Subject: Geared motor for slow conveyors, feeders and mixers

Hello,

We build level belt conveyors, screw feeders and small mixers, and we need a helical worm gear motor to turn them. We expect to buy 4,000 a year. The price we can carry is about €250 each, packed.

The output must turn at 5 to 7 rpm in either direction and give at least 320 Nm. The load is steady, for about eight hours a day. Most sites have 400 V three-phase at 50 Hz, but some older ones have 230 V three-phase, and we want one stock item for both. Dust and hosing are normal, so it has to meet IP55. Nobody will change oil on these machines.

It slides onto our 28 mm driven shaft, which has an 8 mm key, and the hollow output is 120 mm long. Our frames take one of two fixings:
- feet with 11.5 mm holes on 120 x 90 mm, the output axis 86 mm above the base;
- a side face 57 mm from the middle of the box, with a 95 mm spigot and eight M8 on a 115 mm circle.

On some mixers the unit stands with the motor upright above the box.

Our service vans carry spare motors with the IEC 71 B14 face (shaft 14 x 30, spigot 70, four holes on 85), so the motor must be exchangeable at that face. We also want to sell the worm box alone, to fit IEC 80 B14 motors (shaft 19, spigot 80, four holes on 100, flange 120).

With its feet down, the whole unit must stay within 560 mm long, 170 mm wide and 260 mm high. Our fitters lift it in by hand, so please keep it under 21 kg.

Regards,
Purchasing and Engineering

# The design

**What the brief fixes**

1. **Power: 370 W.** 320 Nm at about 5.8 rpm (0.61 rad/s) is 195 W. I expect 60% efficiency, so the motor must give 325 W. A 250 W motor would reach only 250 x 0.6 / 0.61 = 246 Nm. The next standard size, 370 W, gives about 365 Nm. Since the motor can make that torque, every piece has to bear it.

2. **Ratio: 240:1.** A four-pole motor runs at about 1,400 rpm, and 1,400 / 240 = 5.8 rpm.

**Sharing 240:1 between two gear pairs**

3. **8:1 helical, then 30:1 worm.** The other split I consider is 4:1 and 60:1. On the same centres, 60 teeth need module 2, and the lead angle falls from 7.5 to about 3.7 degrees. With a friction of 0.065 the worm mesh drops from 65% to 48%, and the output to about 270 Nm. That misses the brief.

4. **The worm pair.** A single-start worm of module 4 drives 30 teeth on 75 mm centres. The wheel's pitch radius is 60.5 mm, so 365 Nm puts 6 kN on the teeth and the same thrust on the worm. Taper roller bearings 30206 carry it both ways. The worm is 20MnCr5, case-hardened and ground.

5. **A bronze rim on an iron hub.** The teeth need bronze, but the 120 mm hub doesn't. An all-bronze wheel would take about 2 kg more of it, which the price won't carry. So CuSn12 is cast round a ductile-iron hub, whose disc has twelve notches for the bronze to grip.

6. **The output key.** 365 Nm at 14 mm radius is 26 kN. The bore has a 40 mm land at each end, and 3 mm of key stands out of the shaft. If the key runs through both lands, that makes 26,000 / (80 x 3) = 108 N/mm², which ductile iron bears, as common grades yield at about 250. The buyer has yet to confirm that key length.

**Where the motor goes**

7. **Below the worm.** The helical pair offsets the motor by 40 mm. The worm axis is 161 mm above the base, and the motor with its terminal box rises 112 mm above its own axis. Offset upward, the unit would be 313 mm high; offset downward it is 233 mm.

8. **Three modules.** One common case would save two joints, but the customer needs both IEC faces. So motor, pre-stage and worm box bolt together there.

9. **A plugged-in pinion.** Twelve teeth of module 0.7 drive 96. The pinion ends 3 mm from its bearing, to keep the overhang short. If it were one piece with its shaft, the hob would run into the 17 mm journal. So it has an 8 mm shank, which the hob clears, pressed into the hollow pinion shaft.

**Getting wheel and worm into one case**

10. **One opening for the wheel.** The 130 mm wheel enters through a 134 mm bore, which the output cover closes. The far wall is part of the housing, which saves a second cover and its O-ring.

11. **The worm comes second.** It passes over the wheel, raised 8.8 mm, then drops into mesh. Its bearings follow from both ends, and a shim sets the end play.

**Oil for life, hoses outside**

12. **Oil level.** The wheel's rim moves at only 0.04 m/s and won't splash. So 0.7 litres of synthetic oil stand up to the worm's pitch line. The pre-stage has its own 0.1 litres. Its two outer bearings are shielded and greased, since one stands above the oil when the motor is upright. So does the worm's bearing at the motor end, which is packed with grease behind a shield ring.

13. **No breather.** This keeps water out. I estimate 0.93 litres of room, so 0.23 litres of air. Warming by 60 K, with the oil's own expansion, raises the pressure by about 0.4 bar. Plain lip seals take about 0.5 bar at most, so the 60 K has to be confirmed.

14. **Sealing.** Lip seals close the shafts, O-rings the covers of the oil cases, and gaskets the terminal box. The motor's shields meet its frame metal to metal, on turned spigots.

**The motor**

15. **Core and cage.** The stator is 70 mm long with a 67 mm bore, and the air gap is 0.3 mm. The 22 rotor bars are skewed by one stator slot. The cage is A356, which fills long bars well but conducts only moderately, so the end rings are 12 mm long. I expect 6% slip.

16. **Two voltages, two directions.** Six leads reach a terminal board whose links set star for 400 V or delta for 230 V. The fan's blades are straight, so it cools either way round.

**How each family is made**

- **Eleven cases, flanges, shields and covers:** A380 pressure die castings, machined at the fits. 4,000 a year pays for dies. Iron would weigh 2.6 times as much, and the mass limit would let only about 1.5 kg of the aluminium change to iron. They need draft, even walls and 0.5 mm of stock.
- **Worm, pinion, pinion shaft, helical gear:** 20MnCr5, turned, cut and case-hardened. Shafts and bores are ground. The worm's thread and the blind keyed bores end in run-out grooves.
- **Gear shaft and motor shaft:** C45, turned, milled and ground.
- **Hub and rim:** sand-cast iron, then chill-cast bronze. The throated teeth can be milled on five axes, at about three hours a wheel. That would be 12,000 hours a year, so volume needs a worm-shaped hob.
- **Cores:** stamped from 0.5 mm electrical steel. The cage is poured through the rotor core in a gravity die.
- **Fan, cowl:** moulded PP; 1 mm steel, drawn and pierced.
- **Gaskets and slot insulation:** die-cut; the phase papers are wound.
- **Bought:** bearings, shield ring, seals, O-rings, circlips, keys, screws, terminal board, gland and plugs.

**Order of assembly**

1. Press the rear bearing on the wheel and lower it into the housing.
2. Press the cover, with its bearing and O-ring, onto the hub through the empty seal bore. Fit screws, then seals.
3. Insert the worm, the shield ring and the bearings, the one at the motor end packed with grease. Add input flange, shim, circlip and cap. Fill and plug.
4. Build both pre-stage shafts on the bench. Fit the gear shaft and its carrier, then the pinion shaft. Fill with the body tilted, and close it with the motor flange.
5. Wind and varnish the stator and shrink it into the frame. Add rotor, shields, fan and cowl.
6. Fit terminal box and board, connect the leads and test the insulation.
7. Bolt the three modules together and run them unloaded.

**Check against the brief**

| Target | Verdict |
|---|---|
| 5 to 7 rpm, either way | Met: 5.8 rpm |
| 320 Nm | To be tested: 365 Nm if friction stays at 0.065 or less |
| Steady load, eight hours a day | To be tested: I estimate the worm gearing at about 375 Nm, only 3% over the motor's 365. Heat, wear and the life of gears and bearings are to be worked out first, for the years of service that the buyer must name |
| 400 V and 230 V | Met by the links |
| IP55 | To be tested |
| No oil changes | To be tested, with the case pressure |
| Output bore, feet, side face | Met: 28 x 120, keyway 8; 11.5 mm holes on 120 x 90, axis at 86; face at 57, spigot 95, eight M8 on 115 |
| Motor upright | Met with the side face, turned by 90 degrees, and on a 120 x 90 foot frame. The end face's corner holes are on 153 x 90 and would miss that frame, so it has a third pair, 153 - 120 = 33 mm below its top pair as seen with the feet down. The nuts fit beside the worm bearing: its boss begins 47.4 - 36 = 11.4 mm from the hole's middle, and an M10 washer needs 10. Oil at the upper worm bearing to be tested, but the 0.23 litres of air gather there and nothing splashes. So that bearing is packed with grease behind a shield ring, and the grease's life is to be tested too |
| IEC 71 and IEC 80 faces | Met: shaft 14 x 30, spigot 70, holes on 85; shaft 19, spigot 80, holes on 100, flange 120. An IEC 80 motor needs studs and nuts, since the 17 mm behind the flange is too short for bolts |
| 560 x 170 x 260 mm | Met: 507 x 148 x 233 |
| Under 21 kg | Met: 18.5 kg |
| €250 | Not costed, which must be done before release, packing included; served by die casting, the bronze rim, one cover and standard bearings |

Weak spots that remain:
- The worm gearing has almost no reserve over the motor's torque, so shock loads need a larger unit. This stays open: if its rating works out below 365 Nm, the steady load needs one too.
- At 7.5 degrees the worm doesn't surely lock. A hanging load needs a brake.
- The flanks of pinion and helical gear aren't ground after hardening, so noise has to be heard on the first units.
- There is no drain. The worm box empties only through its filler, turned over, and the pre-stage has to be opened.

design.py (build123d, millimetres) builds the pieces and their assembly, and ends with product, the parts list, where each made piece names the folder of its shop programs. Its other words: bodies: what moves as one, the first standing still; joins: how the copies of a body hold; joints: a tree, each at 0 in the pose drawn; couples: gears, screws, belts and cables; order: each copy with the way it comes from, and how far; show: about six seconds of the product at work; stands: false if it is held, hung or bolted down; mounted: what a wall, door or bench holds; yearly: how many are made in a year; spec: the ratings, loads, sizes and flows of such a product; harnesses: wires and cables with their ends, holds and runs, cut to length; fills: oil, gas, sand, potting or vacuum in a vessel, not drawn. Part 1 of 3:

FILE: design.py
"""Helical worm gear motor 75/71: 0.37 kW at 1400 rpm, 8:1 helical stage, 30:1 worm stage, 365 Nm at 5.8 rpm."""
from collections import namedtuple
from math import acos, atan2, cos, degrees, hypot, pi, radians, sin, tan

from build123d import *


STOCK, EDGE = 0.5, 0.4  # machining stock on die castings; chamfer of turned edges
PLAY, K5, M6, PRESS = 0.04, 0.01, 0.02, 0.05  # off a spigot; on the journals of ball and roller bearings; on a pressed seat
END_PLAY = 0.2  # of a shaft between its two ball bearings
TRACK, RING_LEAD, SEAL_LEAD = 0.04, 2, 1  # off a seal's track, so that the bearing slides over it; length of the lead-ins for O-rings and lip seals
CORD, GROOVE_W, GROOVE_DEEP = 2, 2.7, 1.5  # O-rings and their grooves
PITCH = {3: 0.5, 4: 0.7, 5: 0.8, 6: 1, 8: 1.25, 16: 1.5, 20: 1.5}
BALL = {6004: (20, 42, 12), 6005: (25, 47, 12), 6010: (50, 80, 16), 6201: (12, 32, 10), 6202: (15, 35, 11), 6203: (17, 40, 12)}  # ISO 15
KEYS = {14: (5, 3, 2.3), 16: (5, 3, 2.3), 19: (6, 3.5, 2.8), 28: (8, 4, 3.3)}  # DIN 6885, by shaft: width, depth in shaft and in hub
WASHER, LOCK = {4: 0.8, 5: 1, 6: 1.6}, 0.5  # thickness of plain washers, and of lock washers pressed flat
UP, DOWN = (0, 0, 1), (0, 0, -1)
ON = (Align.CENTER, Align.CENTER, Align.MIN)
Holes = namedtuple("Holes", "places way d depth thread", defaults=[0])  # thread: the tapped length
Teeth = namedtuple("Teeth", "module count helix shift backlash z0 z1 addendum", defaults=[1])


def polar(radius, angle):
    return radius * cos(radians(angle)), radius * sin(radians(angle))


def circle_of(d, count, start, z):
    return [(*polar(d / 2, start + 360 * k / count), z) for k in range(count)]


# Worm box, size 075. Its frame: z is the output axis, toward the cover; y is up; the worm lies along x.
AXIS_HIGH, CENTRES, BOX_HIGH, HALF_LONG, HALF_WIDE = 86, 75, 205, 86, 56
BOX_TOP, BOX_MID = BOX_HIGH - AXIS_HIGH, BOX_HIGH / 2 - AXIS_HIGH
FOOT_IN, FOOT_Z, FOOT_HOLE, FOOT_WALL, PAD_LONG, PAD_FROM, FOOT_BEVEL = 26, 45, 11.5, 8.5, 46, 37, 4
WEB_IN, WEB_OUT, DRUM_R = 26, 30, 70
TUNNEL_R, TUNNEL_UP, WORM_LIFT = 27, 2, 8.8  # the worm goes in over the wheel, then drops into mesh
JOINT, COVER_TOP, COVER_R, COVER_BORE, COVER_CIRCLE, COVER_END = 41, 47, 76, 134, 149, 33
SIDE_FACE, SIDE_CIRCLE, SIDE_SPIGOT, HUB_END, HUB_BORE = 57, 115, 95, 60, 28  # side face and hollow shaft of worm box 075
HUB_SHOULDER, HUB_SEAT, HUB_SEAL, HUB_LAND, KEYWAY_AT = 30, 46, 72, 40, -72
RIM_BORE, RIM_D, DISC_R, DISC_HALF, DISC_BOSS, DISC_NOTCHES, NOTCH_R = 76, 130, 46, 7, 16, 12, 5.5  # the rim is cast round the hub's notched disc
CUP_D, CUP_BACK, CUP_W, CONE_BACK, SHIELD = 62, 73, 14, 55.75, 0.3  # taper roller bearings 30206; thickness of the shield ring at the motor end
PLUG_X, PLUG_Y, NECK_CIRCLE = 41, 112, 75
WHEEL = Teeth(4, 30, 7.5, -0.21, 0.25, -13, 13)
WORM_D, LEAD = WHEEL.module / sin(radians(WHEEL.helix)), pi * WHEEL.module / cos(radians(WHEEL.helix))
WORM_TIP, WORM_ROOT, WORM_HALF, WORM_END = 38.6, 21, 28, 108  # one start, right hand
RISE = LEAD / 2 / pi
WORM_BASE = RISE / tan(acos(cos(radians(WHEEL.helix)) * cos(radians(20))))  # base radius of the involute (ZI) flanks, which are ground after hardening
FLANGE_D, FLANGE_CIRCLE, FLANGE_SPIGOT, FLANGE_BACK, FLANGE_FACE, NECK_SEAT = 120, 100, 80, 17, 26.5, 8  # IEC 80 B14
FLANGE_NOTCH, BELL_NOTCH = (10.5, 4, 4), (16.5, 6, 3)  # pry notches of the input and motor flanges: width, depth, draft

# Pre-stage. Its frame: z runs from the worm box's flange toward the motor; y is up.
OFFSET, STAGE_DISC, STAGE_FLAT, STAGE_STEP, STAGE_END, STAGE_LONG = 40, 9.5, 40.5, 46.5, 77, 95.5
HELIX = degrees(acos(0.7 * (12 + 96) / 2 / OFFSET))
PINION, GEAR = Teeth(0.7, 12, -HELIX, 0.65, 0.02, 28, 43, 0.85), Teeth(0.7, 96, HELIX, -0.65, 0.12, 28, 42)  # the pinion's tips are shortened, to stay 0.4 module wide
SHANK_D, SHANK_END, LEAD_CORRECTION = 8, 60, 0.016  # the pinion is plugged into its shaft; each flank falls away toward the shank by as much as the rated load tilts it
CARRIER_D, CARRIER_MOUTH, CARRIER_FACE, CARRIER_SEAT, CARRIER_END = 75, 77, 4, 14, 24  # the O-ring passes the circlip's groove in the wider mouth without touching
GEAR_BEARINGS, PINION_BEARINGS, PINION_END = (12, 43), (46, 72), 94.5  # where they begin
BELL_SPIGOT, BELL_START, BELL_CIRCLE, BELL_BACK, BELL_SEAT, BELL_FLOOR = 54, 70, 64, 85, 86, 92.5
LABEL = (30, 20, 0.2)

# Motor, frame 71. Its frame: z runs from its flange toward the fan; y is up.
FACE_D, FACE_CIRCLE, FACE_SPIGOT, SHAFT_D, SHAFT_OUT = 105, 85, 70, 14, 30  # IEC 71 B14
FRAME_START, FRAME_END, BARREL_R, FIN_PITCH, LUG_CIRCLE, LUG = 31, 146, 59, 8.7, 128, 8
FRAME_MID, FRAME_LONG = (FRAME_START + FRAME_END) / 2, FRAME_END - FRAME_START
PAD_X, PAD_Y, PAD_PITCH, PLATE_X, PLATE_PITCH, PLATE = 55, 40.5, 48, 67, 60, (71, 46, 0.8)
CORE_D, CORE_BORE, CORE_LONG, AIR_GAP, SLOTS, BARS, ROTOR_BORE, WINDING_R, CORE_NOTCH = 110, 67, 70, 0.3, 24, 22, 20, 49, 53.9
CORE_START, ROTOR_BEARINGS, WAVE_HIGH, WAVE_SQUEEZE = FRAME_MID - CORE_LONG / 2, (8, 158), 1.7, 0.5
REAR_SEAT, REAR_END = ROTOR_BEARINGS[1] + BALL[6202][2] + WAVE_HIGH, 179
FRAME_STEP, SKEW, CAGE_RING = 108, 360 / SLOTS, 12  # the stator stops on the frame's step; the bars are skewed by one stator slot
SLOT_START, SLOT_END, SLOT_ROUND, TOOTH = 34.5, 46.5, 2.5, 4.2
LINER, WEDGE, CUFF, PHASE_PAPER = 0.2, 0.5, 2.5, (83.5, 84, -21, 16)  # liners and wedges stand out of the core by the cuff
FAN_START, FAN_END, FAN_FLAT, SHAFT_END = 181, 199, 5.5, 203
COWL_R, COWL_T, COWL_RIM, COWL_END, COWL_SCREW_Z, COWL_SCREW_AT = 69.5, 1, 137, 213, 151, -7
DECK_Y, DECK_Z, DECK = 69, 70, (67, 84)  # the pad under the terminal box
TBOX, TBOX_HIGH, TBOX_FLOOR, LID, LID_RIM, LID_HIGH, ENTRY_X, ENTRY_Y, ENTRY_Z = 85, 29, 2.5, 94, 4, 12, 18, 42.3, 13
GASKET, GASKET_GAP = 1, 0.8  # free and squeezed
STUD_PITCH, STUD_SEAT, STUD_TOP, BOARD_SEAT, LINK_T = 18, 12, 22, 3.5, 0.8
STUDS = [(x * STUD_PITCH / 2, y * STUD_PITCH) for x in (-1, 1) for y in (-1, 0, 1)]  # U1 V1 W1, W2 U2 V2
RING_LAYER, WASHER_LAYER = (0, 0, 0, 1, 3, 0), (1, 1, 1, 3, 4, 2)  # three links, stacked for star at 400 V; across the board they give delta at 230 V

FOOT_FACES = {"top": (Plane((0, BOX_TOP, 0), (1, 0, 0), (0, 1, 0)), 2 * HALF_LONG, (-1, 1)),
              "base": (Plane((0, -AXIS_HIGH, 0), (1, 0, 0), (0, -1, 0)), 2 * HALF_LONG, (-1, 1)),
              "cap": (Plane((-HALF_LONG, BOX_MID, 0), (0, 1, 0), (-1, 0, 0)), BOX_HIGH, (-1, 1)),
              "input": (Plane((HALF_LONG, BOX_MID, 0), (0, 1, 0), (1, 0, 0)), BOX_HIGH, (-1,))}
FOOT_HOLES = {name: Holes([tuple(face.from_local_coords((end * (long / 2 - FOOT_IN), z))) for end in ends for z in (-FOOT_Z, FOOT_Z)], tuple(-face.z_dir), FOOT_HOLE, 9)
              for name, (face, long, ends) in FOOT_FACES.items()}
FOOT_HOLES["upright"] = Holes([(-HALF_LONG, HALF_LONG - FOOT_IN, z) for z in (-FOOT_Z, FOOT_Z)], (1, 0, 0), FOOT_HOLE, 9)  # with the cap face's lower pair, the base's pattern again
COVER_SCREWS = circle_of(COVER_CIRCLE, 8, 67.5, JOINT)
COVER_TAPS = [Holes(COVER_SCREWS[:2], DOWN, 8, 14, 12), Holes(COVER_SCREWS[2:], DOWN, 8, 21, 18)]  # the upper two stop short of the oil
COVER_HOLES = Holes([(x, y, COVER_TOP) for x, y, _ in COVER_SCREWS], DOWN, 9, 8)
SIDE_TAPS = {side: Holes(circle_of(SIDE_CIRCLE, 8, 0, side * SIDE_FACE), (0, 0, -side), 8, 17, 14) for side in (1, -1)}
NECK_TAPS = Holes([(HALF_LONG, CENTRES + y, z) for y, z, _ in circle_of(NECK_CIRCLE, 4, 0, 0)], (-1, 0, 0), 6, 19, 14)
NECK_HOLES = Holes(circle_of(NECK_CIRCLE, 4, 0, NECK_SEAT), DOWN, 6.6, 9)
FILLER_SEAT, FILLER = Holes([(PLUG_X, PLUG_Y + 1, 0)], (0, -1, 0), 25, 1), Holes([(PLUG_X, PLUG_Y, 0)], (0, -1, 0), 16, 19, 16)
FLANGE_HOLES = Holes(circle_of(FLANGE_CIRCLE, 4, 45, FLANGE_FACE), DOWN, 6.6, 10)
STUD_TAPS = Holes(circle_of(FLANGE_CIRCLE, 4, 45, 0), UP, 6, 14, 12)
BELL_TAPS = Holes([(x, y - OFFSET, z) for x, y, z in circle_of(BELL_CIRCLE, 6, 0, STAGE_END)], DOWN, 5, 15, 13)
BELL_HOLES = [Holes(circle_of(BELL_CIRCLE, 6, 0, BELL_SEAT), DOWN, 5.5, 10), Holes(circle_of(FACE_CIRCLE, 4, 45, STAGE_LONG), DOWN, 6.6, 11)]
FACE_TAPS = Holes(circle_of(FACE_CIRCLE, 4, 45, 0), UP, 6, 14, 12)
LUG_HOLES = {z: Holes(circle_of(LUG_CIRCLE, 4, 0, z), way, 5.5, LUG + 1) for z, way in ((FRAME_START, DOWN), (FRAME_END, UP))}
FRONT_LUGS = LUG_HOLES[FRAME_START].places
FRAME_HOLES = [Holes([FRONT_LUGS[k] for k in (0, 2, 3)], UP, 5.5, LUG + 1), Holes(FRONT_LUGS[1:2], UP, 5, 14.5, 12.5), LUG_HOLES[FRAME_END]._replace(way=DOWN)]
PAD_TAPS = [Holes([(s * PAD_X, y, FRAME_MID + z * PAD_PITCH / 2) for y in (-PAD_Y, PAD_Y) for z in (-1, 1)], (-s, 0, 0), 6, 12, 10) for s in (-1, 1)]
PLATE_TAPS = Holes([(-PLATE_X, 0, FRAME_MID + z * PLATE_PITCH / 2) for z in (-1, 1)], (1, 0, 0), 3, 8.5, 7)
BOX_SCREWS, BOARD_SCREWS, LEAD_WAYS = [(x, y) for x in (-27, 27) for y in (-29.5, 29.5)], [(0, -9), (0, 9)], [(-23, -13), (-23, 13)]
EARTH_SCREW = (22, -9)  # in the frame itself, beside the board
DECK_TAPS = Holes([(y, DECK_Y, DECK_Z + x) for x, y in [*BOX_SCREWS, *BOARD_SCREWS, EARTH_SCREW]], (0, -1, 0), 4, 10, 8.5)
LEAD_HOLES = Holes([(y, BARREL_R, DECK_Z + x) for x, y in LEAD_WAYS], (0, -1, 0), 11, 8)
CORE_TAP = Holes([(0, CORE_NOTCH + 6, DECK_Z + 10)], (0, -1, 0), 4, 8, 6.5)  # a set screw keys the stator when the frame is hot
LID_SCREWS = [(x * TBOX / 2, y * TBOX / 2) for x in (-1, 1) for y in (-1, 1)]
TBOX_HOLES = [Holes([(*p, TBOX_FLOOR) for p in BOX_SCREWS], DOWN, 4.5, 3), Holes([(*p, TBOX_HIGH) for p in LID_SCREWS], DOWN, 4, 11, 9.5)]
ENTRY_SEATS = Holes([(x, -ENTRY_Y - 1, ENTRY_Z) for x in (-ENTRY_X, ENTRY_X)], (0, 1, 0), 25.5, 1)
ENTRIES = Holes([(x, -ENTRY_Y, ENTRY_Z) for x in (-ENTRY_X, ENTRY_X)], (0, 1, 0), 20, 12, 9.5)  # M20 x 1.5


def outline(points):
    """A face through the points; a third number rounds that corner."""
    with BuildSketch() as flat:
        with BuildLine():
            Polyline([p[:2] for p in points], close=True)
        make_face()
        for x, y, radius in (p for p in points if len(p) == 3):
            fillet(flat.vertices().sort_by_distance((x, y, 0))[0], radius)
    return flat.sketch


def revolved(points, on=Plane.XY):
    """The solid of a section (r, z), turned about the plane's normal."""
    with BuildPart() as solid:
        with BuildSketch(Plane(on.origin, on.x_dir, -on.y_dir)):
            add(outline(points))
        revolve(axis=Axis(on.origin, on.z_dir))
    return solid.part


def steps(z, *rows, bore=False):
    """The profile (r, z) of diameters in a row, each (d, where it ends), with chamfers on the edges that stand out; a cone also has the d at its end."""
    along, out, points = EDGE if rows[-1][1] > z else -EDGE, -1 if bore else 1, []
    before = rows[0][0] - 2 * out
    for (d, end, *cone), after in zip(rows, [*(row[0] for row in rows[1:]), rows[-1][0] - 2]):
        last = cone[0] if cone else d
        points += [(d / 2 - out * EDGE, z), (d / 2, z + along)] if out * (d - before) > 4 * EDGE and not cone else [(d / 2, z)]
        points += [(d / 2, end - along), (d / 2 - EDGE, end)] if d - after > 4 * EDGE and not (bore or cone) else [(last / 2, end)]
        z, before = end, last
    return list(dict.fromkeys(points))


def lead_in(d, mouth, deep):
    """The row of a bore's 20 degree lead-in."""
    return d + 2 * abs(deep) * tan(radians(20)), mouth + deep, d


def seal_mouth(d, mouth, way):
    return steps(mouth, lead_in(d, mouth, way * SEAL_LEAD), bore=True)


def spigot(inner, d, end, face, rim):
    """The profile over a spigot's end, along it and out across the face that it stands on."""
    r = (d - PLAY) / 2
    return [(inner, end), (r - EDGE, end), (r, end + (EDGE if face > end else -EDGE)), (r, face), (rim, face)]


def within(profile, on=Plane.XY):
    """All between a profile and its axis: a shaft, or the room of a bore."""
    return revolved([(0, profile[0][1]), *profile, (0, profile[-1][1])], on)


def beyond(profile):
    """The stock outside a spigot's profile."""
    (r0, z0), (r1, z1) = profile[0], profile[-1]
    z = z0 + (2 if z0 > z1 else -2)
    return revolved([(r0, z), *profile, (r1, z)])


def ring(inner, outer, z, high, on=Plane.XY):
    return revolved([(inner / 2, z), (outer / 2, z), (outer / 2, z + high), (inner / 2, z + high)], on)


def drilled(*groups):
    """The room of holes: threads at their major diameter, the core drill beyond."""
    return [Solid.make_cylinder(d / 2, depth + STOCK, Plane(place, z_dir=h.way).offset(-STOCK)) for h in groups for place in h.places
            for d, depth in ([(h.d, h.thread), (h.d - PITCH[h.d], h.depth)] if h.thread else [(h.d, h.depth)])]


def drafted(on, face, high, taper, corner=0):
    """A flat shape raised from a plane, with draft."""
    with BuildPart() as block:
        extrude(face, amount=high, dir=UP)
        draft(block.faces().filter_by(Axis.Z, reverse=True), Plane.XY, taper)
        if corner:
            fillet(block.edges().group_by(Axis.Z)[1], corner)
    return on.location * block.part


def rib(on, at, long, wide, high, taper=1.5, corner=0):
    return drafted(on, Pos(at) * Face.make_rect(long, wide), high, taper, corner)


def under(z):
    return Plane((0, 0, z), (1, 0, 0), DOWN)


def o_groove(d, z):
    return d - 2 * GROOVE_DEEP, d, z - GROOVE_W / 2, GROOVE_W


def pitch_r(t):
    return t.module * t.count / 2 / cos(radians(t.helix))


def helix_lead(t):
    return 2 * pi * pitch_r(t) / tan(radians(t.helix))


def tip_d(t):
    return round(2 * (pitch_r(t) + t.module * (t.addendum + t.shift)), 1)


def toothed(t):
    """Helical involute teeth of 20 degrees; half way along them one tooth points along x."""
    r, pressure = pitch_r(t), acos(1 / (1 + (tan(radians(20)) / cos(radians(t.helix))) ** 2) ** 0.5)
    base, root, tip = r * cos(pressure), r + t.module * (t.shift - 1.25), tip_d(t) / 2
    twist = 360 * (t.z1 - t.z0) / helix_lead(t)
    at_base = (pi / 2 + 2 * t.shift * tan(radians(20))) / t.count - t.backlash / 2 / r + tan(pressure) - pressure
    radii = [root + (tip - root) * k / 5 for k in range(6)]
    flank = [(q, degrees(at_base - tan(a) + a)) for q in radii for a in [acos(min(base / q, 1))]]
    with BuildSketch(Plane.XY.offset(t.z0)) as flat:
        with BuildLine():
            flanks = [[polar(q, 360 * k / t.count - twist / 2 - side * a) for q, a in flank[::side]] for k in range(t.count) for side in (1, -1)]
            for points, following in zip(flanks, flanks[1:] + flanks[:1]):
                Spline(points)
                Line(points[-1], following[0])
        make_face()
    return Solid.extrude_linear_with_rotation(flat.sketch.face(), (0, 0, t.z0), (0, 0, t.z1 - t.z0), twist)


def hub_keyway(d, z0, z1):
    wide, _, deep = KEYS[d]
    return Solid.make_box(d / 2 + deep, wide, z1 - z0, Plane((0, -wide / 2, z0)))


def key_seat(d, z, long):
    return Plane((d / 2 - KEYS[d][1], 0, z), UP, (1, 0, 0)).location


def make_key(d, z, long):
    with BuildPart() as key:
        with BuildSketch():
            SlotOverall(long, KEYS[d][0])
        extrude(amount=KEYS[d][0])
    return key.part


# ---- Worm box ----
WORM_AXIS = {side: Plane((0, CENTRES, 0), (0, 1, 0), (side, 0, 0)) for side in (1, -1)}
SIDE_TURNED = spigot(35, SIDE_SPIGOT, HUB_END, SIDE_FACE, DRUM_R + 1)
SIDE_SEAT, SIDE_FLOOR = BALL[6010][1] - 0.03, HUB_SEAT + END_PLAY / 2  # N7
SIDE_BORED = steps(HUB_SHOULDER - STOCK, (SIDE_SEAT, SIDE_FLOOR), (HUB_SEAL, HUB_END + STOCK), bore=True)
SIDE_MOUTH = seal_mouth(HUB_SEAL, HUB_END, -1)
COVER_TURNED, COVER_GROOVE = spigot(60, COVER_BORE - 0.06, COVER_END, JOINT, 84), o_groove(COVER_BORE, 37)
WHEEL_ROOM = [(66.7, JOINT + STOCK), (65.7, -44)]
CUP_GROOVE = (CUP_D - 2, 65, CUP_BACK + 1 - 0.15, 2.15)  # DIN 472 62 x 2
NECK_TURNED, NECK_GROOVE = spigot(22, CUP_D, CUP_BACK - HALF_LONG, 0, 48), o_groove(CUP_D, -5)
CUP_FLOOR, CAGE_ROOM = CUP_BACK - CUP_W - 1, CUP_BACK - HALF_LONG + 2.5
NECK_BORED = steps(CUP_BACK - HALF_LONG, (53, CAGE_ROOM), lead_in(47, CAGE_ROOM, SEAL_LEAD), (47, 3), bore=True)  # clear of the bearing's cage; seal 30 x 47 x 7
FLANGE_BORED = steps(FLANGE_FACE, (FLANGE_SPIGOT, FLANGE_FACE - 3.5), bore=True)
WORM_ROWS = [(30 + M6, -CONE_BACK), (36, -40), (WORM_TIP, 40), (36, CONE_BACK - SHIELD), (30 + M6, CUP_BACK), (30 - TRACK, WORM_END - 3), (30 - TRACK, WORM_END, 27.3)]
WORM_NECKS = [(WORM_ROOT - 0.4, WORM_TIP + 1, z, 20) for z in (-WORM_HALF - 20, WORM_HALF)]  # tool and grinding wheel run out in them
WORM_SOCKET = (19, 71, 75)  # bore, its floor, the end of the keyway's run-out groove
HUB_ROWS = [(48.2, HUB_END - 1.6, 50 - TRACK), (50 - TRACK, HUB_SEAT + 1), (50 + K5, HUB_SHOULDER), (56, 0)]  # each end, from outside


def side_wall():
    """As cast: the scalloped mounting face, spigot and bearing boss that the cover and the housing's back share."""
    with BuildSketch() as pockets:
        Circle(66.3)
        Circle(50.5, mode=Mode.SUBTRACT)
        with PolarLocations(76, 8, 22.5):
            Circle(18, mode=Mode.SUBTRACT)
        with PolarLocations(54.2, 8, 22.5):
            Circle(4.2, mode=Mode.SUBTRACT)  # ejector pads
        with PolarLocations(SIDE_CIRCLE / 2, 8):
            Rectangle(24, 14, mode=Mode.SUBTRACT)
        fillet(pockets.vertices(), 0.8)
    with BuildSketch() as channels:
        Circle(43.5)
        Circle(39.7, mode=Mode.SUBTRACT)
        with PolarLocations(42, 4):
            Rectangle(10, 3, mode=Mode.SUBTRACT)
    with BuildPart() as wall:
        with BuildSketch(Plane.XY.offset(COVER_TOP)) as star:
            Circle(DRUM_R - 1.2)
            with PolarLocations(76, 8, 22.5):
                Circle(15, mode=Mode.SUBTRACT)
            fillet(star.vertices(), 2)
        extrude(amount=SIDE_FACE + STOCK - COVER_TOP, taper=2)
        Cylinder(45, 2 * HUB_END, mode=Mode.SUBTRACT)
        add(revolved([(39.7, HUB_SHOULDER - STOCK), (39.3, HUB_SEAT - STOCK), (35.7, HUB_SEAT - STOCK), (35.3, HUB_END + STOCK), (47.9, HUB_END + STOCK),
                      (48.3, COVER_TOP), (DRUM_R - 0.8, COVER_TOP), (DRUM_R - 0.7, 44), (44.8, 44), (44.4, HUB_SHOULDER - STOCK)]))
        add(revolved([(44.8, 44), (45.1, 48.7, 1), (48.4, 48.7, 1), (48.7, 44)]), mode=Mode.SUBTRACT)
        add([drafted(under(SIDE_FACE + STOCK), face, 10, 2.5) for face in pockets.faces()], mode=Mode.SUBTRACT)
        add([drafted(under(HUB_END + STOCK), face, 9, 3) for face in channels.faces()], mode=Mode.SUBTRACT)
        add([rib(Plane((0, 0, 44), polar(1, 45 * k), DOWN), (58.7, 0), 16, 13, 9.5, 3, 3.5) for k in range(8)])  # bosses behind the M8 holes
    return wall.part


def cover_outline():
    with BuildSketch() as flat:
        Circle(COVER_R)
        with PolarLocations(COVER_CIRCLE / 2, 8, 22.5):
            Circle(7.6)
        fillet(flat.vertices(), 3)
    return flat.sketch


def worm_room(axis):
    """Cored from each end, wider toward the wheel"""
    with BuildPart() as room:
        add(within([(29.6, 0), (30.7, HALF_LONG + STOCK)]))
        roof = revolved([(TUNNEL_R - 0.7, 0), (TUNNEL_R, 53), (33, 53), (33, 0)], Plane((TUNNEL_UP, 0, 0)))
        add(roof.split(Plane((-15, 0, 0), z_dir=(1, 0, -0.025))), mode=Mode.SUBTRACT)
    screw_boss = rib(Plane((0, COVER_SCREWS[0][1], 28), UP, axis.z_dir), (0, 0), 8, 11, 34.5, 1)
    strippers = [drafted(Plane((0, CENTRES + 2, z), UP, axis.z_dir), Face.make_rect(14, 8), CONE_BACK - 1.3, 0.7) for z in (-26.9, 26.9)]  # they push the far cone off when the worm is pressed out
    return axis.location * room.part - [screw_boss, *strippers * (axis.z_dir.X < 0)]


def seat_pockets():
    """Cored from outside, behind the cover's seat"""
    sides = [Plane((*polar(HALF_LONG, angle), WEB_OUT), UP, polar(-1, angle)) for angle in (0, 180, 270)]
    return [rib(side, (0, 0), *size, 2, 2) for side in sides for size in ((13, 65, 9), (12, 42, 22))]


def rim_reliefs():
    """Between the feet, the side's rim is set back."""
    return [rib(Plane((0, BOX_MID, HALF_WIDE), way, DOWN), (0, 0), long - 2 * PAD_LONG + 1, BOX_HIGH + 80, 0.8, 5) for way, long in (((1, 0, 0), 2 * HALF_LONG), ((0, 1, 0), BOX_HIGH))]


def housing_casting():
    with BuildPart() as half:
        with BuildSketch(Plane.XY.offset(WEB_IN - 1)) as flat:
            with Locations((0, BOX_MID)):
                Rectangle(2 * (HALF_LONG + STOCK), BOX_HIGH + 2 * STOCK)
            chamfer(flat.vertices(), FOOT_BEVEL)
        extrude(amount=HALF_WIDE - WEB_IN + 1)
        add(within([(160, 0), (160, WEB_IN + 1.6), (60, WEB_IN - 0.5)]), mode=Mode.SUBTRACT)  # the web thins outward, to let the slides go
        add(rib(Plane((0, BOX_MID, HALF_WIDE), (1, 0, 0), DOWN), (0, 0), 2 * (HALF_LONG - FOOT_WALL), BOX_HIGH - 2 * FOOT_WALL, HALF_WIDE - WEB_OUT, 1, 2), mode=Mode.SUBTRACT)
        for name, (face, long, _) in FOOT_FACES.items():
            inward = Plane(face.offset(STOCK).origin, face.x_dir, -face.z_dir)
            lower = (BOX_HIGH - 2 * HALF_LONG) * (name == "cap")  # here the upper pads reach down to the third pair of holes
            between = long - 2 * PAD_LONG - lower
            for relief in (between, 130, 1.5), (between - 2, 2 * FOOT_Z, 4.2), (long + 60, 2 * PAD_FROM, 4.6):
                add(rib(inward, (-lower / 2, 0), *relief, 5), mode=Mode.SUBTRACT)
            with BuildSketch(mode=Mode.PRIVATE) as pockets:  # each side of a foot hole
                with Locations([(x, z) for x in {FOOT_IN - long / 2, long / 2 - FOOT_IN - lower, long / 2 - FOOT_IN} for z in (-FOOT_Z - 1.5, FOOT_Z + 1.5)]):
                    Rectangle(34, 11.5)
                    Circle(8.5, mode=Mode.SUBTRACT)
            add([drafted(inward, pocket, 5, 4) for pocket in pockets.faces()], mode=Mode.SUBTRACT)
        add(rim_reliefs(), mode=Mode.SUBTRACT)
        add([rib(Plane.XY.offset(WEB_OUT), (0, CENTRES + y), 78, 3, 6, 4, 1) for y in (6, 16, 26)])
    with BuildSketch() as seat:
        add(cover_outline())
        with PolarLocations(COVER_R + 2.4, 2, 45, 180):
            Circle(4)
        with PolarLocations(COVER_R - 4, 3, 180, 270):  # it runs into the foot walls
            Rectangle(14, 72)
    with BuildPart() as housing:
        add([half.part, half.part.mirror(Plane.XY)])
        add(drafted(Plane.XY.offset(WEB_OUT), seat.face(), JOINT + STOCK - WEB_OUT, 1.5))
        add(seat_pockets(), mode=Mode.SUBTRACT)
        add(within([(DRUM_R - 0.7, -44), (DRUM_R, -WEB_OUT + 1), (DRUM_R, JOINT)]))
        add([rib(under(JOINT + STOCK).rotated((0, 0, a)), (71.4, 0), 3.4, 20, 10, 2.5, 1) for a in (45, 90, 135, 225, 315)], mode=Mode.SUBTRACT)  # cored under the cover
        add([revolved([(DRUM_R - 1, z - 2), (80, z - 1.2), (80, z + 1.2), (DRUM_R - 1, z + 2)]) for z in (-12, 0, 12)])  # cooling ribs round the drum
        top = Plane((0, CENTRES, 0), (1, 0, 0), (0, 1, 0))
        add([rib(top.offset(-30), (0, 0), 101, 2 * WEB_IN + 6, 40), rib(top, (0, 0), 160, 2 * WEB_IN + 6, 22)])
        add(Pos(0, TUNNEL_UP) * within([(29.7, -50), (29.7, 50)], WORM_AXIS[1]))
        for side, axis in WORM_AXIS.items():
            add(within([(28, 47.8), (36.3, 49, 1.2), (35.7, HALF_LONG + STOCK)], axis))
            add([rib(top.offset(y), (side * x, 0), 4.4, 2 * WEB_IN + 6, 41 - y, 1) for x, y in ((65, 10), (80.5, 0))])
        with BuildSketch(WORM_AXIS[1].offset(60)):  # bosses for the input flange's screws
            with PolarLocations(0, 4):
                add(outline([(28, -6), (43, -5.5, 5), (43, 5.5, 5), (28, 6)]))
        extrude(amount=HALF_LONG + STOCK - 60, taper=1)
        top_ribs = [(-65, -10, 20), (10, 65, 20), (-65, -10, 10), (10, 21, 10), (-65, 21, 0), (-65, 21, -10), (-65, -10, -20), (10, 65, -20)]
        add([rib(top.offset(21), ((x0 + x1) / 2, y), x1 - x0, 3.6, 18, 2, 1) for x0, x1, y in top_ribs])
        add(within([(13, 21), (12, PLUG_Y - CENTRES + STOCK)], top.shift_origin((PLUG_X, CENTRES, 0))))
        add([within(WHEEL_ROOM), *map(worm_room, WORM_AXIS.values())], mode=Mode.SUBTRACT)
        add(side_wall().mirror(Plane.XY))
    return housing.part


def make_housing():
    with BuildPart() as housing:
        add(housing_casting())
        with Locations((0, BOX_MID)):
            Box(2 * HALF_LONG, BOX_HIGH, 3 * HUB_END, mode=Mode.INTERSECT)  # the feet are faced
        add([cut.mirror(Plane.XY) for cut in (beyond(SIDE_TURNED), within(SIDE_BORED), within(SIDE_MOUTH))], mode=Mode.SUBTRACT)
        with BuildSketch(Plane.XY.offset(JOINT)):  # the cover's seat
            Circle(86)
            with Locations((0, BOX_MID)):
                Rectangle(2 * (HALF_LONG - FOOT_WALL), BOX_HIGH - 2 * FOOT_WALL, mode=Mode.INTERSECT)
            offset(amount=-0.4)
        extrude(amount=2, mode=Mode.SUBTRACT)
        add(within(steps(JOINT, lead_in(COVER_BORE, JOINT, -RING_LEAD), (COVER_BORE, COVER_END - 1), bore=True)), mode=Mode.SUBTRACT)
        add([within(steps(HALF_LONG, lead_in(CUP_D, HALF_LONG, -RING_LEAD), (CUP_D, CUP_FLOOR), bore=True), axis) for axis in WORM_AXIS.values()], mode=Mode.SUBTRACT)
        add(ring(*CUP_GROOVE, WORM_AXIS[-1]), mode=Mode.SUBTRACT)
        add(drilled(*FOOT_HOLES.values(), *COVER_TAPS, SIDE_TAPS[-1], NECK_TAPS, FILLER_SEAT, FILLER), mode=Mode.SUBTRACT)
    return housing.part


def output_cover_casting():
    with BuildPart() as cover:
        with BuildSketch(Plane.XY.offset(JOINT - STOCK)):
            add(cover_outline())
        extrude(amount=COVER_TOP - JOINT + STOCK, taper=2)
        fillet(cover.edges().group_by(Axis.Z)[-1], 0.8)
        add(within([(67.3, COVER_END - STOCK), (67.45, JOINT - STOCK)]))
        add(within([(62, COVER_END - STOCK), (61.4, COVER_TOP)]), mode=Mode.SUBTRACT)
        add(side_wall())
    return cover.part


def make_output_cover():
    with BuildPart() as cover:
        add(output_cover_casting())
        add([beyond(SIDE_TURNED), beyond(COVER_TURNED), within(SIDE_BORED), within(SIDE_MOUTH), ring(*COVER_GROOVE), *drilled(COVER_HOLES, SIDE_TAPS[1])], mode=Mode.SUBTRACT)
    return cover.part


def lobed_neck(z, d, holes, lobe, long):
    """A flange's neck with a lobe for each screw, hanging from z."""
    with BuildPart() as neck:
        with BuildSketch() as flat:
            Circle(d / 2)
            with Locations([p[:2] for p in holes.places]):
                Circle(lobe)
            fillet(flat.vertices(), 2)
        extrude(amount=long, taper=1.5)
    return under(z).location * neck.part


def flange_pockets(face, inner, outer, deep):
    """Cored pockets between a flange's four bolt holes"""
    with BuildPart() as pockets:
        with BuildSketch() as flat:
            Circle(outer)
            Circle(inner, mode=Mode.SUBTRACT)
            with PolarLocations(inner, 4, 45):
                Rectangle(40, 14, mode=Mode.SUBTRACT)
            fillet(flat.vertices(), 2)
        extrude(amount=deep, taper=4)
    return under(face).location * pockets.part


def screw_wells(holes, d, face):
    """Cored wells for the heads of socket screws"""
    return [Solid.make_cone(d / 2, d / 2 + 0.03 * (face - z), face - z, Plane((x, y, z))) for x, y, z in holes.places]


def input_flange_casting():
    face = FLANGE_FACE + STOCK
    with BuildPart() as flange:
        add(within([(FLANGE_D / 2 - 0.3, FLANGE_BACK, 1), (FLANGE_D / 2, face)]))
        add(lobed_neck(FLANGE_BACK, 75, NECK_HOLES, 10, FLANGE_BACK + STOCK))
        add(within([(31.3, CUP_BACK - HALF_LONG - STOCK), (31.6, -STOCK)]))
        add(within([(39.6, face), (39.4, face - 3.5), (33, face - 3.5), (32, 5.5, 3), (20.3, 5.5), (20, 2.5), (22.9, 2.5), (23.3, CAGE_ROOM - STOCK),
                    (25.9, CAGE_ROOM - STOCK), (26.1, CUP_BACK - HALF_LONG - STOCK)]), mode=Mode.SUBTRACT)
        add(flange_pockets(face, 46, 56, 6.5), mode=Mode.SUBTRACT)
        add(screw_wells(NECK_HOLES, 10.8, face), mode=Mode.SUBTRACT)
        add([rib(under(face), (x * FLANGE_D / 2, 0), 20, *FLANGE_NOTCH) for x in (-1, 1)], mode=Mode.SUBTRACT)  # pry notches
    return flange.part


def make_input_flange():
    with BuildPart() as flange:
        add(input_flange_casting())
        add([beyond(NECK_TURNED), within(NECK_BORED), ring(*NECK_GROOVE), ring(2, FLANGE_D + 2, FLANGE_FACE, 1), within(FLANGE_BORED)], mode=Mode.SUBTRACT)
        add(drilled(NECK_HOLES, FLANGE_HOLES), mode=Mode.SUBTRACT)
    return flange.part


def run_out(d, floor, end):
    return d - 1, d + 2 * KEYS[d][2] + 1.2, floor, end - floor


def drill_tip(d, floor):
    return floor - 0.5 - (d - 1) / 2 * tan(radians(20))


def keyed_socket(d, floor, end, mouth):
    """The blind keyed bore of a hollow input, with a groove for the slotting tool to run out in."""
    point = [((d - 1) / 2, floor), ((d - 1) / 2, floor - 0.5), (0, drill_tip(d, floor)), (0, mouth)]
    return [revolved(steps(mouth, (d, floor), bore=True) + point), ring(*run_out(d, floor, end)), hub_keyway(d, end - 1, mouth)]


def worm_gap(r):
    """Half the width of the worm's groove at a radius, and the slope of its flank there."""
    here, pitch = acos(WORM_BASE / r), acos(2 * WORM_BASE / WORM_D)
    return LEAD / 4 + RISE * (tan(here) - here - tan(pitch) + pitch), RISE * tan(here) / r


def make_worm_shaft():
    with BuildPart() as groove:
        with BuildLine():
            Helix(LEAD, LEAD, WORM_D / 2)
        with BuildSketch(Plane.XZ):
            with BuildLine():
                low, high = [ThreePointArc(*[(r, side * worm_gap(r)[0]) for r in (WORM_ROOT / 2, WORM_D / 2, WORM_TIP / 2 + 1)]) for side in (-1, 1)]
                add([low, high, Line(low @ 0, high @ 0), Line(low @ 1, high @ 1)])
            make_face()
        sweep(is_frenet=True)
    with BuildPart() as worm:
        add(within(steps(1 - CUP_BACK, *WORM_ROWS)))
        add([ring(*neck) for neck in WORM_NECKS], mode=Mode.SUBTRACT)
        for turn in range(-3, 3):
            add(Pos(0, 0, turn * LEAD) * groove.part, mode=Mode.SUBTRACT)
        add(keyed_socket(*WORM_SOCKET, WORM_END), mode=Mode.SUBTRACT)
    return worm.part


HUB_RELIEF = [(12, HUB_LAND - HUB_END - 2), (18, HUB_LAND - HUB_END + 4), (18, HUB_END - HUB_LAND - 4), (12, HUB_END - HUB_LAND + 2)]


def hub_disc():
    """One half of the disc, as cast; the bronze runs into its notches and round both its faces."""
    with BuildPart() as disc:
        add(within([(DISC_R, 0), (DISC_R - 0.3, DISC_HALF, 1.5), (30.5, DISC_HALF, 3), (30.3, DISC_BOSS)]))
        with PolarLocations(DISC_R + 1, DISC_NOTCHES, 180 / DISC_NOTCHES):
            Cone(NOTCH_R, NOTCH_R + 0.3, DISC_HALF, align=ON, mode=Mode.SUBTRACT)
    return disc.part


def wheel_hub_casting(stock=2.5):
    with BuildPart() as hub:
        add([hub_disc(), within([(30.3, DISC_BOSS), (30, HUB_SHOULDER + 2), (28, HUB_SHOULDER + 5), (27, HUB_END + stock)])])
        mirror(about=Plane.XY)
    return hub.part


def make_wheel_hub():
    with BuildPart() as hub:
        add([hub_disc(), within(steps(HUB_END, *HUB_ROWS))])
        add(within(steps(HUB_END, (HUB_BORE, 0), bore=True)), mode=Mode.SUBTRACT)
        mirror(about=Plane.XY)
        add([within(HUB_RELIEF), hub_keyway(HUB_BORE, -HUB_END, HUB_END)], mode=Mode.SUBTRACT)
    return hub.part


THROAT_R, CROWN = CENTRES - tip_d(WHEEL) / 2, 0.02  # the crown keeps the contact off the teeth's ends


def wheel_flank(z, side):
    """In the plane z, the curve that one flank of the worm touches as it rolls through the wheel"""
    r = pitch_r(WHEEL)
    near, far = CENTRES - RIM_D / 2 - 0.2, ((WORM_TIP / 2 + 0.2 * WHEEL.module) ** 2 - z ** 2) ** 0.5
    for k, share in [*((k, 1) for k in range(7)), (6, 0.7), (6, 0.2)]:  # the last two: the root, which the worm's tip sweeps
        below = near + (far - near) * k / 6
        q, y = hypot(below, z), CENTRES - below
        gap, slope = worm_gap(q)
        on_worm = side * (LEAD / 2 - gap + WHEEL.backlash / 2 + CROWN * (z / WHEEL.z1) ** 2) - RISE * atan2(z, below)
        contact = share * (r - y) / (side * slope * below / q - RISE * z / q ** 2)
        yield polar(hypot(contact, y), degrees(atan2(y, contact) + (contact - on_worm) / r))


def make_wheel_rim():
    with BuildPart() as gap:
        for z in ((WHEEL.z1 + 0.5) * k / 6 for k in range(-6, 7)):
            with BuildSketch(Plane.XY.offset(z)):
                with BuildLine():
                    left, right = Spline(*wheel_flank(z, -1)), Spline(*wheel_flank(z, 1))
                    Line(left @ 0, right @ 0)
                    Line(left @ 1, right @ 1)
                make_face()
        loft()
    with BuildPart() as rim:
        add(ring(RIM_BORE, RIM_D, WHEEL.z0, WHEEL.z1 - WHEEL.z0))
        Torus(CENTRES, THROAT_R, mode=Mode.SUBTRACT)
        with PolarLocations(0, WHEEL.count):
            add(gap.part, mode=Mode.SUBTRACT)
        add([hub_disc(), hub_disc().mirror(Plane.XY)], mode=Mode.SUBTRACT)
    return rim.part


# ---- Helical pre-stage ----
INPUT_AXIS = Plane.XY.shift_origin((0, -OFFSET, 0))
STAGE_TURNED = spigot(36, FLANGE_SPIGOT, -3, 0, FLANGE_D / 2 + 1)
CARRIER_SEAT_BORED = steps(-3, (CARRIER_MOUTH, CARRIER_FACE), lead_in(CARRIER_D, CARRIER_FACE, RING_LEAD), (CARRIER_D, CARRIER_SEAT), bore=True)
GEAR_SEAT_BORED = steps(GEAR_BEARINGS[1], (BALL[6201][1], GEAR_BEARINGS[1] + BALL[6201][2] + END_PLAY), bore=True)
PINION_SHOULDER = PINION_BEARINGS[0] + BALL[6203][2]
PINION_SEATS_BORED = steps(STAGE_END, lead_in(BELL_SPIGOT, STAGE_END, -RING_LEAD), (BELL_SPIGOT, PINION_SHOULDER), (BALL[6203][1], PINION_BEARINGS[0]), bore=True)
CARRIER_CLIP_GROOVE = (CARRIER_D - 2, 80, CARRIER_FACE - 2.65, 2.65)  # DIN 472 77 x 2.5
GEAR_ROOM = [(37.2, -3 - STOCK), (36.95, CARRIER_SEAT - STOCK), (36.75, CARRIER_SEAT - STOCK), (36.4, GEAR_BEARINGS[1]), (15.7, GEAR_BEARINGS[1]), (15.4, 52.5)]
PINION_ROOM = [(26.7, STAGE_END + STOCK), (26.3, PINION_SHOULDER + STOCK), (19.7, PINION_SHOULDER + STOCK), (19.4, PINION_BEARINGS[0] + STOCK), (16, PINION_BEARINGS[0] + STOCK),
               (15.7, 42), (8.5, 42), (8, 24, 1)]
CARRIER_TURNED, CARRIER_GROOVE = steps(CARRIER_SEAT, (CARRIER_D - PLAY, CARRIER_FACE)), o_groove(CARRIER_D, 9)
CARRIER_BORED = steps(CARRIER_END, (BALL[6004][1], GEAR_BEARINGS[0]), (35, CARRIER_FACE - 1), bore=True)
CARRIER_SEAL_MOUTH = seal_mouth(35, CARRIER_FACE, 1)
BELL_TURNED, BELL_GROOVE = spigot(22, BELL_SPIGOT, BELL_START, STAGE_END, 41), o_groove(BELL_SPIGOT, 73.2)
BELL_BORED = steps(BELL_START, (BALL[6005][1], PINION_BEARINGS[1] + BALL[6005][2] + END_PLAY), (40, BELL_FLOOR + STOCK), bore=True)
BELL_RECESS = steps(STAGE_LONG, (FACE_SPIGOT, BELL_FLOOR), lead_in(40, BELL_FLOOR, -SEAL_LEAD), bore=True)
GEAR_BORE, WORM_KEY, GEAR_KEY, MOTOR_KEY = 16, (19, -21, 25), (16, 35, 12), (SHAFT_D, -15, 20)  # shaft, middle, length
GEAR_SHAFT_ROWS = [(17.5, -38.5, 19 - 0.02), (19 - 0.02, 0), (19 - 0.02, 1.5, 20 - TRACK), (20 - TRACK, GEAR_BEARINGS[0] - 0.5), (20 + K5, CARRIER_END), (25, GEAR.z0),
                   (GEAR_BORE + 0.03, GEAR.z1), (12 + K5, GEAR_BEARINGS[1] + BALL[6201][2])]
PINION_ROWS = [(17 + K5, PINION_SHOULDER), (22, 60), (29, PINION_BEARINGS[1]), (25 + K5, BELL_BACK), (25 - TRACK, PINION_END - 2.5), (25 - TRACK, PINION_END, 22.5)]
PINION_SOCKET, FLANGE_LAND = (SHAFT_D, 65, 68), 45.5  # the flange's outer pockets start beyond the land, which shuts the coupling in


def stage_body_casting():
    with BuildPart() as half:
        with BuildSketch(Plane.YZ):  # the bearing block behind the gear case, with its sloping roof
            add(outline([(-25, 40), (STAGE_FLAT + 2, 40), (36.5, 62), (10, 74.5), (-25, 74.5)]))
        extrude(amount=22.5, taper=1.5)
        add(rib(Plane.YZ, (0, STAGE_STEP / 2 + 2), 90, STAGE_STEP - 4, 45, 1))
        with BuildSketch():  # the eight-sided gear case
            add(outline([(0, -STAGE_FLAT), (16.8, -STAGE_FLAT), (STAGE_FLAT, -16.8, 3), (STAGE_FLAT, 16.8, 2), (16.8, STAGE_FLAT, 2), (0, STAGE_FLAT + 0.5)]))
        extrude(amount=STAGE_END, mode=Mode.INTERSECT)
        add(rib(Plane.YZ.offset(STAGE_FLAT - 1), (0, 26), 15, 39, 1.8, 10))
        with BuildSketch(Plane.YZ):  # the ridge along the roof
            add(outline([(STAGE_FLAT, 8), (STAGE_FLAT + 2, 8), (STAGE_FLAT + 2, 45), (37, 59), (STAGE_FLAT - 1, 45)]))
        extrude(amount=2, taper=3)
        for y in (15, -12):  # gussets
            with BuildSketch(Plane.YZ.offset(22)):
                with Locations((y, STAGE_STEP + 3)):
                    Rectangle(3.4, 12)
            with BuildSketch(Plane.YZ.offset(38)):
                with Locations((y, STAGE_STEP - 2)):
                    Rectangle(2.4, 2)
            loft()
        with BuildSketch(INPUT_AXIS.offset(STAGE_END + STOCK)):  # the side screw's lobe runs out along the body
            with Locations((BELL_CIRCLE / 2, 0)):
                Circle(5.3)
        extrude(amount=70, dir=(-0.1, 0, -1))
        add(Solid.make_cylinder(5.5, STAGE_END + STOCK - STAGE_STEP + 2, Plane((20, -13.5, STAGE_STEP - 2))))  # the ridge along an upper screw
        add(rib(Plane.YZ.offset(20), (STUD_TAPS.places[3][1], 12), 13, 13, 21.5, 2, 2))  # the boss for a lower stud
    with BuildPart() as body:
        add([half.part, half.part.mirror(Plane.YZ)])
        add(within([(40.3, -3 - STOCK), (40.5, -STOCK), (FLANGE_D / 2, -STOCK), (FLANGE_D / 2, STAGE_DISC - 0.5, 1), (36, STAGE_DISC + 0.4)]))
        add(within([(15, 7.5), (29, 8), (32.5, STAGE_END + STOCK)], INPUT_AXIS))
        with BuildSketch(INPUT_AXIS.offset(59)):  # upper and lower screw lobes
            with PolarLocations(0, 2):
                add(outline([(-21.5, 20), (-21.5, 32.8, 5), (0, 33.6), (21.5, 32.8, 5), (21.5, 20)]))
        extrude(amount=STAGE_END + STOCK - 59)
        add([within(GEAR_ROOM), within(PINION_ROOM, INPUT_AXIS), pinion_pocket(), *stage_pockets()], mode=Mode.SUBTRACT)
    return body.part


def stage_pockets():
    """Cored from the flange's side to keep the body's walls even"""
    with BuildPart() as lower:
        add(drafted(Plane.XY.offset(-STOCK), crescent(26.3, -OFFSET, FLANGE_LAND - 14, -14), 39, 1.2))
        add(within([(11.5, 20, 3), (12.2, 44)], INPUT_AXIS), mode=Mode.SUBTRACT)
        add(flange_pockets(STOCK, FLANGE_LAND, 56, 6).mirror(Plane.XY))
        add([rib(Plane((0, 0, -STOCK), polar(1, a), UP), (43.5, 0), 3.6, 18, 5, 3, 1) for a in range(45, 360, 90)])
    with BuildSketch() as flat:
        add(outline([(-19.5, 10), (19.5, 10), (19.5, 29), (13, 33), (-13, 33), (-19.5, 29)]))
        Circle(19.3, mode=Mode.SUBTRACT)
        fillet(flat.vertices(), 1.2)
    with BuildPart() as upper:
        add([drafted(Plane.XY.offset(GEAR_BEARINGS[1]), face, 27, 1.2) for face in (flat.face(), crescent(14.9, 0, 29.3, -OFFSET))])
        split(bisect_by=Plane((0, 10, 71), z_dir=(0, *polar(-1, 65))))
        add([Solid.make_cone(2.6, 2.2, 15, Plane((x, -13, GEAR_BEARINGS[1]))) for x in (-16.5, 16.5)])
    return [lower.part, *upper.solids()]


def crescent(r, y, bite_r, bite_y):
    with BuildSketch() as flat:
        with Locations((0, y)):
            Circle(r)
        with Locations((0, bite_y)):
            Circle(bite_r, mode=Mode.SUBTRACT)
        fillet(flat.vertices().filter_by(lambda v: abs(v.Y - y) > 1), 2)
    return flat.face()


def pinion_pocket():
    """Cored round the pinion's bearing"""
    return revolved([(22.8, PINION_SHOULDER + STOCK), (23.2, 46), (25.7, 46), (26.1, PINION_SHOULDER + STOCK)], INPUT_AXIS) - rib(Plane.XY.offset(45), (0, -18), 21, 16, 16)


def make_stage_body():
    with BuildPart() as body:
        add(stage_body_casting())
        add([beyond(STAGE_TURNED), within(CARRIER_SEAT_BORED), within(GEAR_SEAT_BORED), ring(*CARRIER_CLIP_GROOVE)], mode=Mode.SUBTRACT)
        add([ring(2, 90, STAGE_END, 1, INPUT_AXIS), within(PINION_SEATS_BORED, INPUT_AXIS), *drilled(STUD_TAPS, BELL_TAPS)], mode=Mode.SUBTRACT)
    return body.part


def bearing_carrier_casting():
    face = CARRIER_FACE - STOCK
    return revolved([(16.9, face), (38.2, face), (37.9, CARRIER_SEAT + STOCK), (33, CARRIER_SEAT + STOCK), (32.6, 8, 1), (25.5, 8, 1), (25, CARRIER_END),
                     (20.7, CARRIER_END), (20.4, GEAR_BEARINGS[0] + STOCK), (17.2, GEAR_BEARINGS[0] + STOCK)])


def make_bearing_carrier():
    with BuildPart() as carrier:
        add(bearing_carrier_casting())
        add(within([(30, CARRIER_END), (30, CARRIER_SEAT), *CARRIER_TURNED]), mode=Mode.INTERSECT)
        add([within(CARRIER_BORED), within(CARRIER_SEAL_MOUTH), ring(*CARRIER_GROOVE)], mode=Mode.SUBTRACT)
    return carrier.part


def motor_flange_casting():
    face, floor = under(STAGE_LONG + STOCK), STAGE_LONG - 2.5
    with BuildPart() as flange:
        add(within([(FACE_D / 2 - 0.3, BELL_BACK, 0.8), (FACE_D / 2, STAGE_LONG + STOCK)]))
        add(lobed_neck(BELL_BACK, 64, BELL_HOLES[0], 5.5, BELL_BACK - STAGE_END + STOCK))
        add(within([(27.3, BELL_START - STOCK), (27.6, STAGE_END)]))
        add(within([(34.6, STAGE_LONG + STOCK), (34.4, floor), (30, floor), (29.6, 87), (23.4, 87), (23, floor), (19.3, floor),
                    (19.7, 83.5), (22.8, 83.5), (23.2, BELL_START - STOCK)]), mode=Mode.SUBTRACT)
        add([flange_pockets(face.origin.Z, 39.5, 49, 7), *screw_wells(BELL_HOLES[0], 9.3, face.origin.Z)], mode=Mode.SUBTRACT)
        add([rib(face, (x * FACE_D / 2, 0), 14, *BELL_NOTCH) for x in (-1, 1)], mode=Mode.SUBTRACT)  # pry notches
    return flange.part


def make_motor_flange():
    with BuildPart() as flange:
        add(motor_flange_casting())
        add([beyond(BELL_TURNED), within(BELL_BORED), ring(*BELL_GROOVE), ring(2, FACE_D + 2, STAGE_LONG, 1), within(BELL_RECESS), *drilled(*BELL_HOLES)], mode=Mode.SUBTRACT)
    return flange.part


def make_pinion():
    with BuildPart() as pinion:  # the hob runs out over the shank; the lead correction is too fine to draw
        add([toothed(PINION), within(steps(GEAR.z1, (SHANK_D + M6, SHANK_END)))])
    return pinion.part

def make_pinion_shaft():
    with BuildPart() as shaft:
        add(within(steps(PINION.z1, *PINION_ROWS)))
        add([within(steps(PINION.z1, (SHANK_D, PINION_SOCKET[1]), bore=True)), *keyed_socket(*PINION_SOCKET, PINION_END)], mode=Mode.SUBTRACT)
    return shaft.part


def make_helical_gear():
    with BuildPart() as gear:
        add(toothed(GEAR))
        add([within(steps(GEAR.z0, (GEAR_BORE, GEAR.z1), bore=True)), hub_keyway(GEAR_BORE, GEAR.z0, GEAR.z1)], mode=Mode.SUBTRACT)
    return gear.part


def make_gear_shaft():
    with BuildPart() as shaft:
        add(within(steps(-40, *GEAR_SHAFT_ROWS)))
        add([key_seat(*key) * make_key(*key) for key in (WORM_KEY, GEAR_KEY)], mode=Mode.SUBTRACT)
    return shaft.part


def make_label():
    with BuildPart() as label:
        with BuildSketch():
            RectangleRounded(*LABEL[:2], 2)
        extrude(amount=LABEL[2])
    return label.part


# ---- Motor ----
SIDE_FINS = [67, 67, 65, 62, 54, 50, 43]  # how far each reaches, from the middle one outward
TOP_FINS, FIN_CREST = [67, 67, 65, 62], [(FRAME_LONG / 2, 4.5), (40, 0, 60)]
FRAME_BORED = steps(FRAME_END, (CORE_D, CORE_START), (FRAME_STEP, FRAME_START), bore=True)
FACE_TURNED, FRONT_TURNED = spigot(28, FACE_SPIGOT, -2.5, 0, FACE_D / 2 + 1), spigot(50, FRAME_STEP, FRAME_START + 3, FRAME_START, 70)
FRONT_BORED = steps(20, (BALL[6202][1], ROTOR_BEARINGS[0]), (26, -1), bore=True)
REAR_TURNED, REAR_BORED = spigot(50, CORE_D, FRAME_END - 3, FRAME_END, 71), steps(157, (BALL[6202][1], REAR_SEAT), (26, REAR_END + 1), bore=True)
FRONT_MOUTH, REAR_MOUTH = seal_mouth(26, 0, 1), seal_mouth(26, REAR_END, -1)
MOTOR_SHAFT_ROWS = [(13, 1 - SHAFT_OUT, SHAFT_D - 0.02), (SHAFT_D - 0.02, -0.5), (SHAFT_D - 0.02, 0.6, 15 - TRACK), (15 - TRACK, ROTOR_BEARINGS[0] - 0.5), (15 + K5, ROTOR_BEARINGS[0] + BALL[6202][2]),
                    (ROTOR_BORE, CORE_START - 4), (23, CORE_START), (ROTOR_BORE + PRESS, CORE_START + CORE_LONG + 2),  # the core is pressed up to the collar
                    (19, ROTOR_BEARINGS[1]), (15 + K5, REAR_SEAT), (15 - TRACK, FAN_START - 1.5), (15 - TRACK, FAN_START, SHAFT_D), (SHAFT_D, SHAFT_END - 1), (SHAFT_D, SHAFT_END, 13)]
FAN_GROOVE = (13.4, SHAFT_D, FAN_END, 1.1)  # DIN 471 14 x 1
COWL_INSIDE = [(COWL_R, COWL_RIM), (COWL_R, 157, 5), (66.2, 163, 5), (66.2, 197, 7), (50, COWL_END - COWL_T, 10)]
COWL_TAPS = [Holes([(*polar(COWL_R, a), COWL_SCREW_Z)], (*polar(-1, a), 0), 4, 11, 9.5) for a in range(COWL_SCREW_AT, 353, 90)]
GRILLE_HOLE, GRILLE = 7, [(9.5 * i, 9.5 * j) for i in range(-4, 5) for j in range(-4, 5) if 2 < i * i + j * j < 19]


def fin(on, at, long, high):
    """Its crest falls away toward both ends of the frame."""
    with BuildPart() as blade:
        add(rib(Plane.XY, at, long, 3.4, high, 2))
        with BuildSketch(Plane.XZ):
            add(outline([(-FRAME_LONG / 2, -1), (FRAME_LONG / 2, -1), *((s * x, high - fall, *r) for s in (1, -1) for x, fall, *r in FIN_CREST[::s])]))
        extrude(amount=BARREL_R, both=True, mode=Mode.INTERSECT)
    return on.location * blade.part
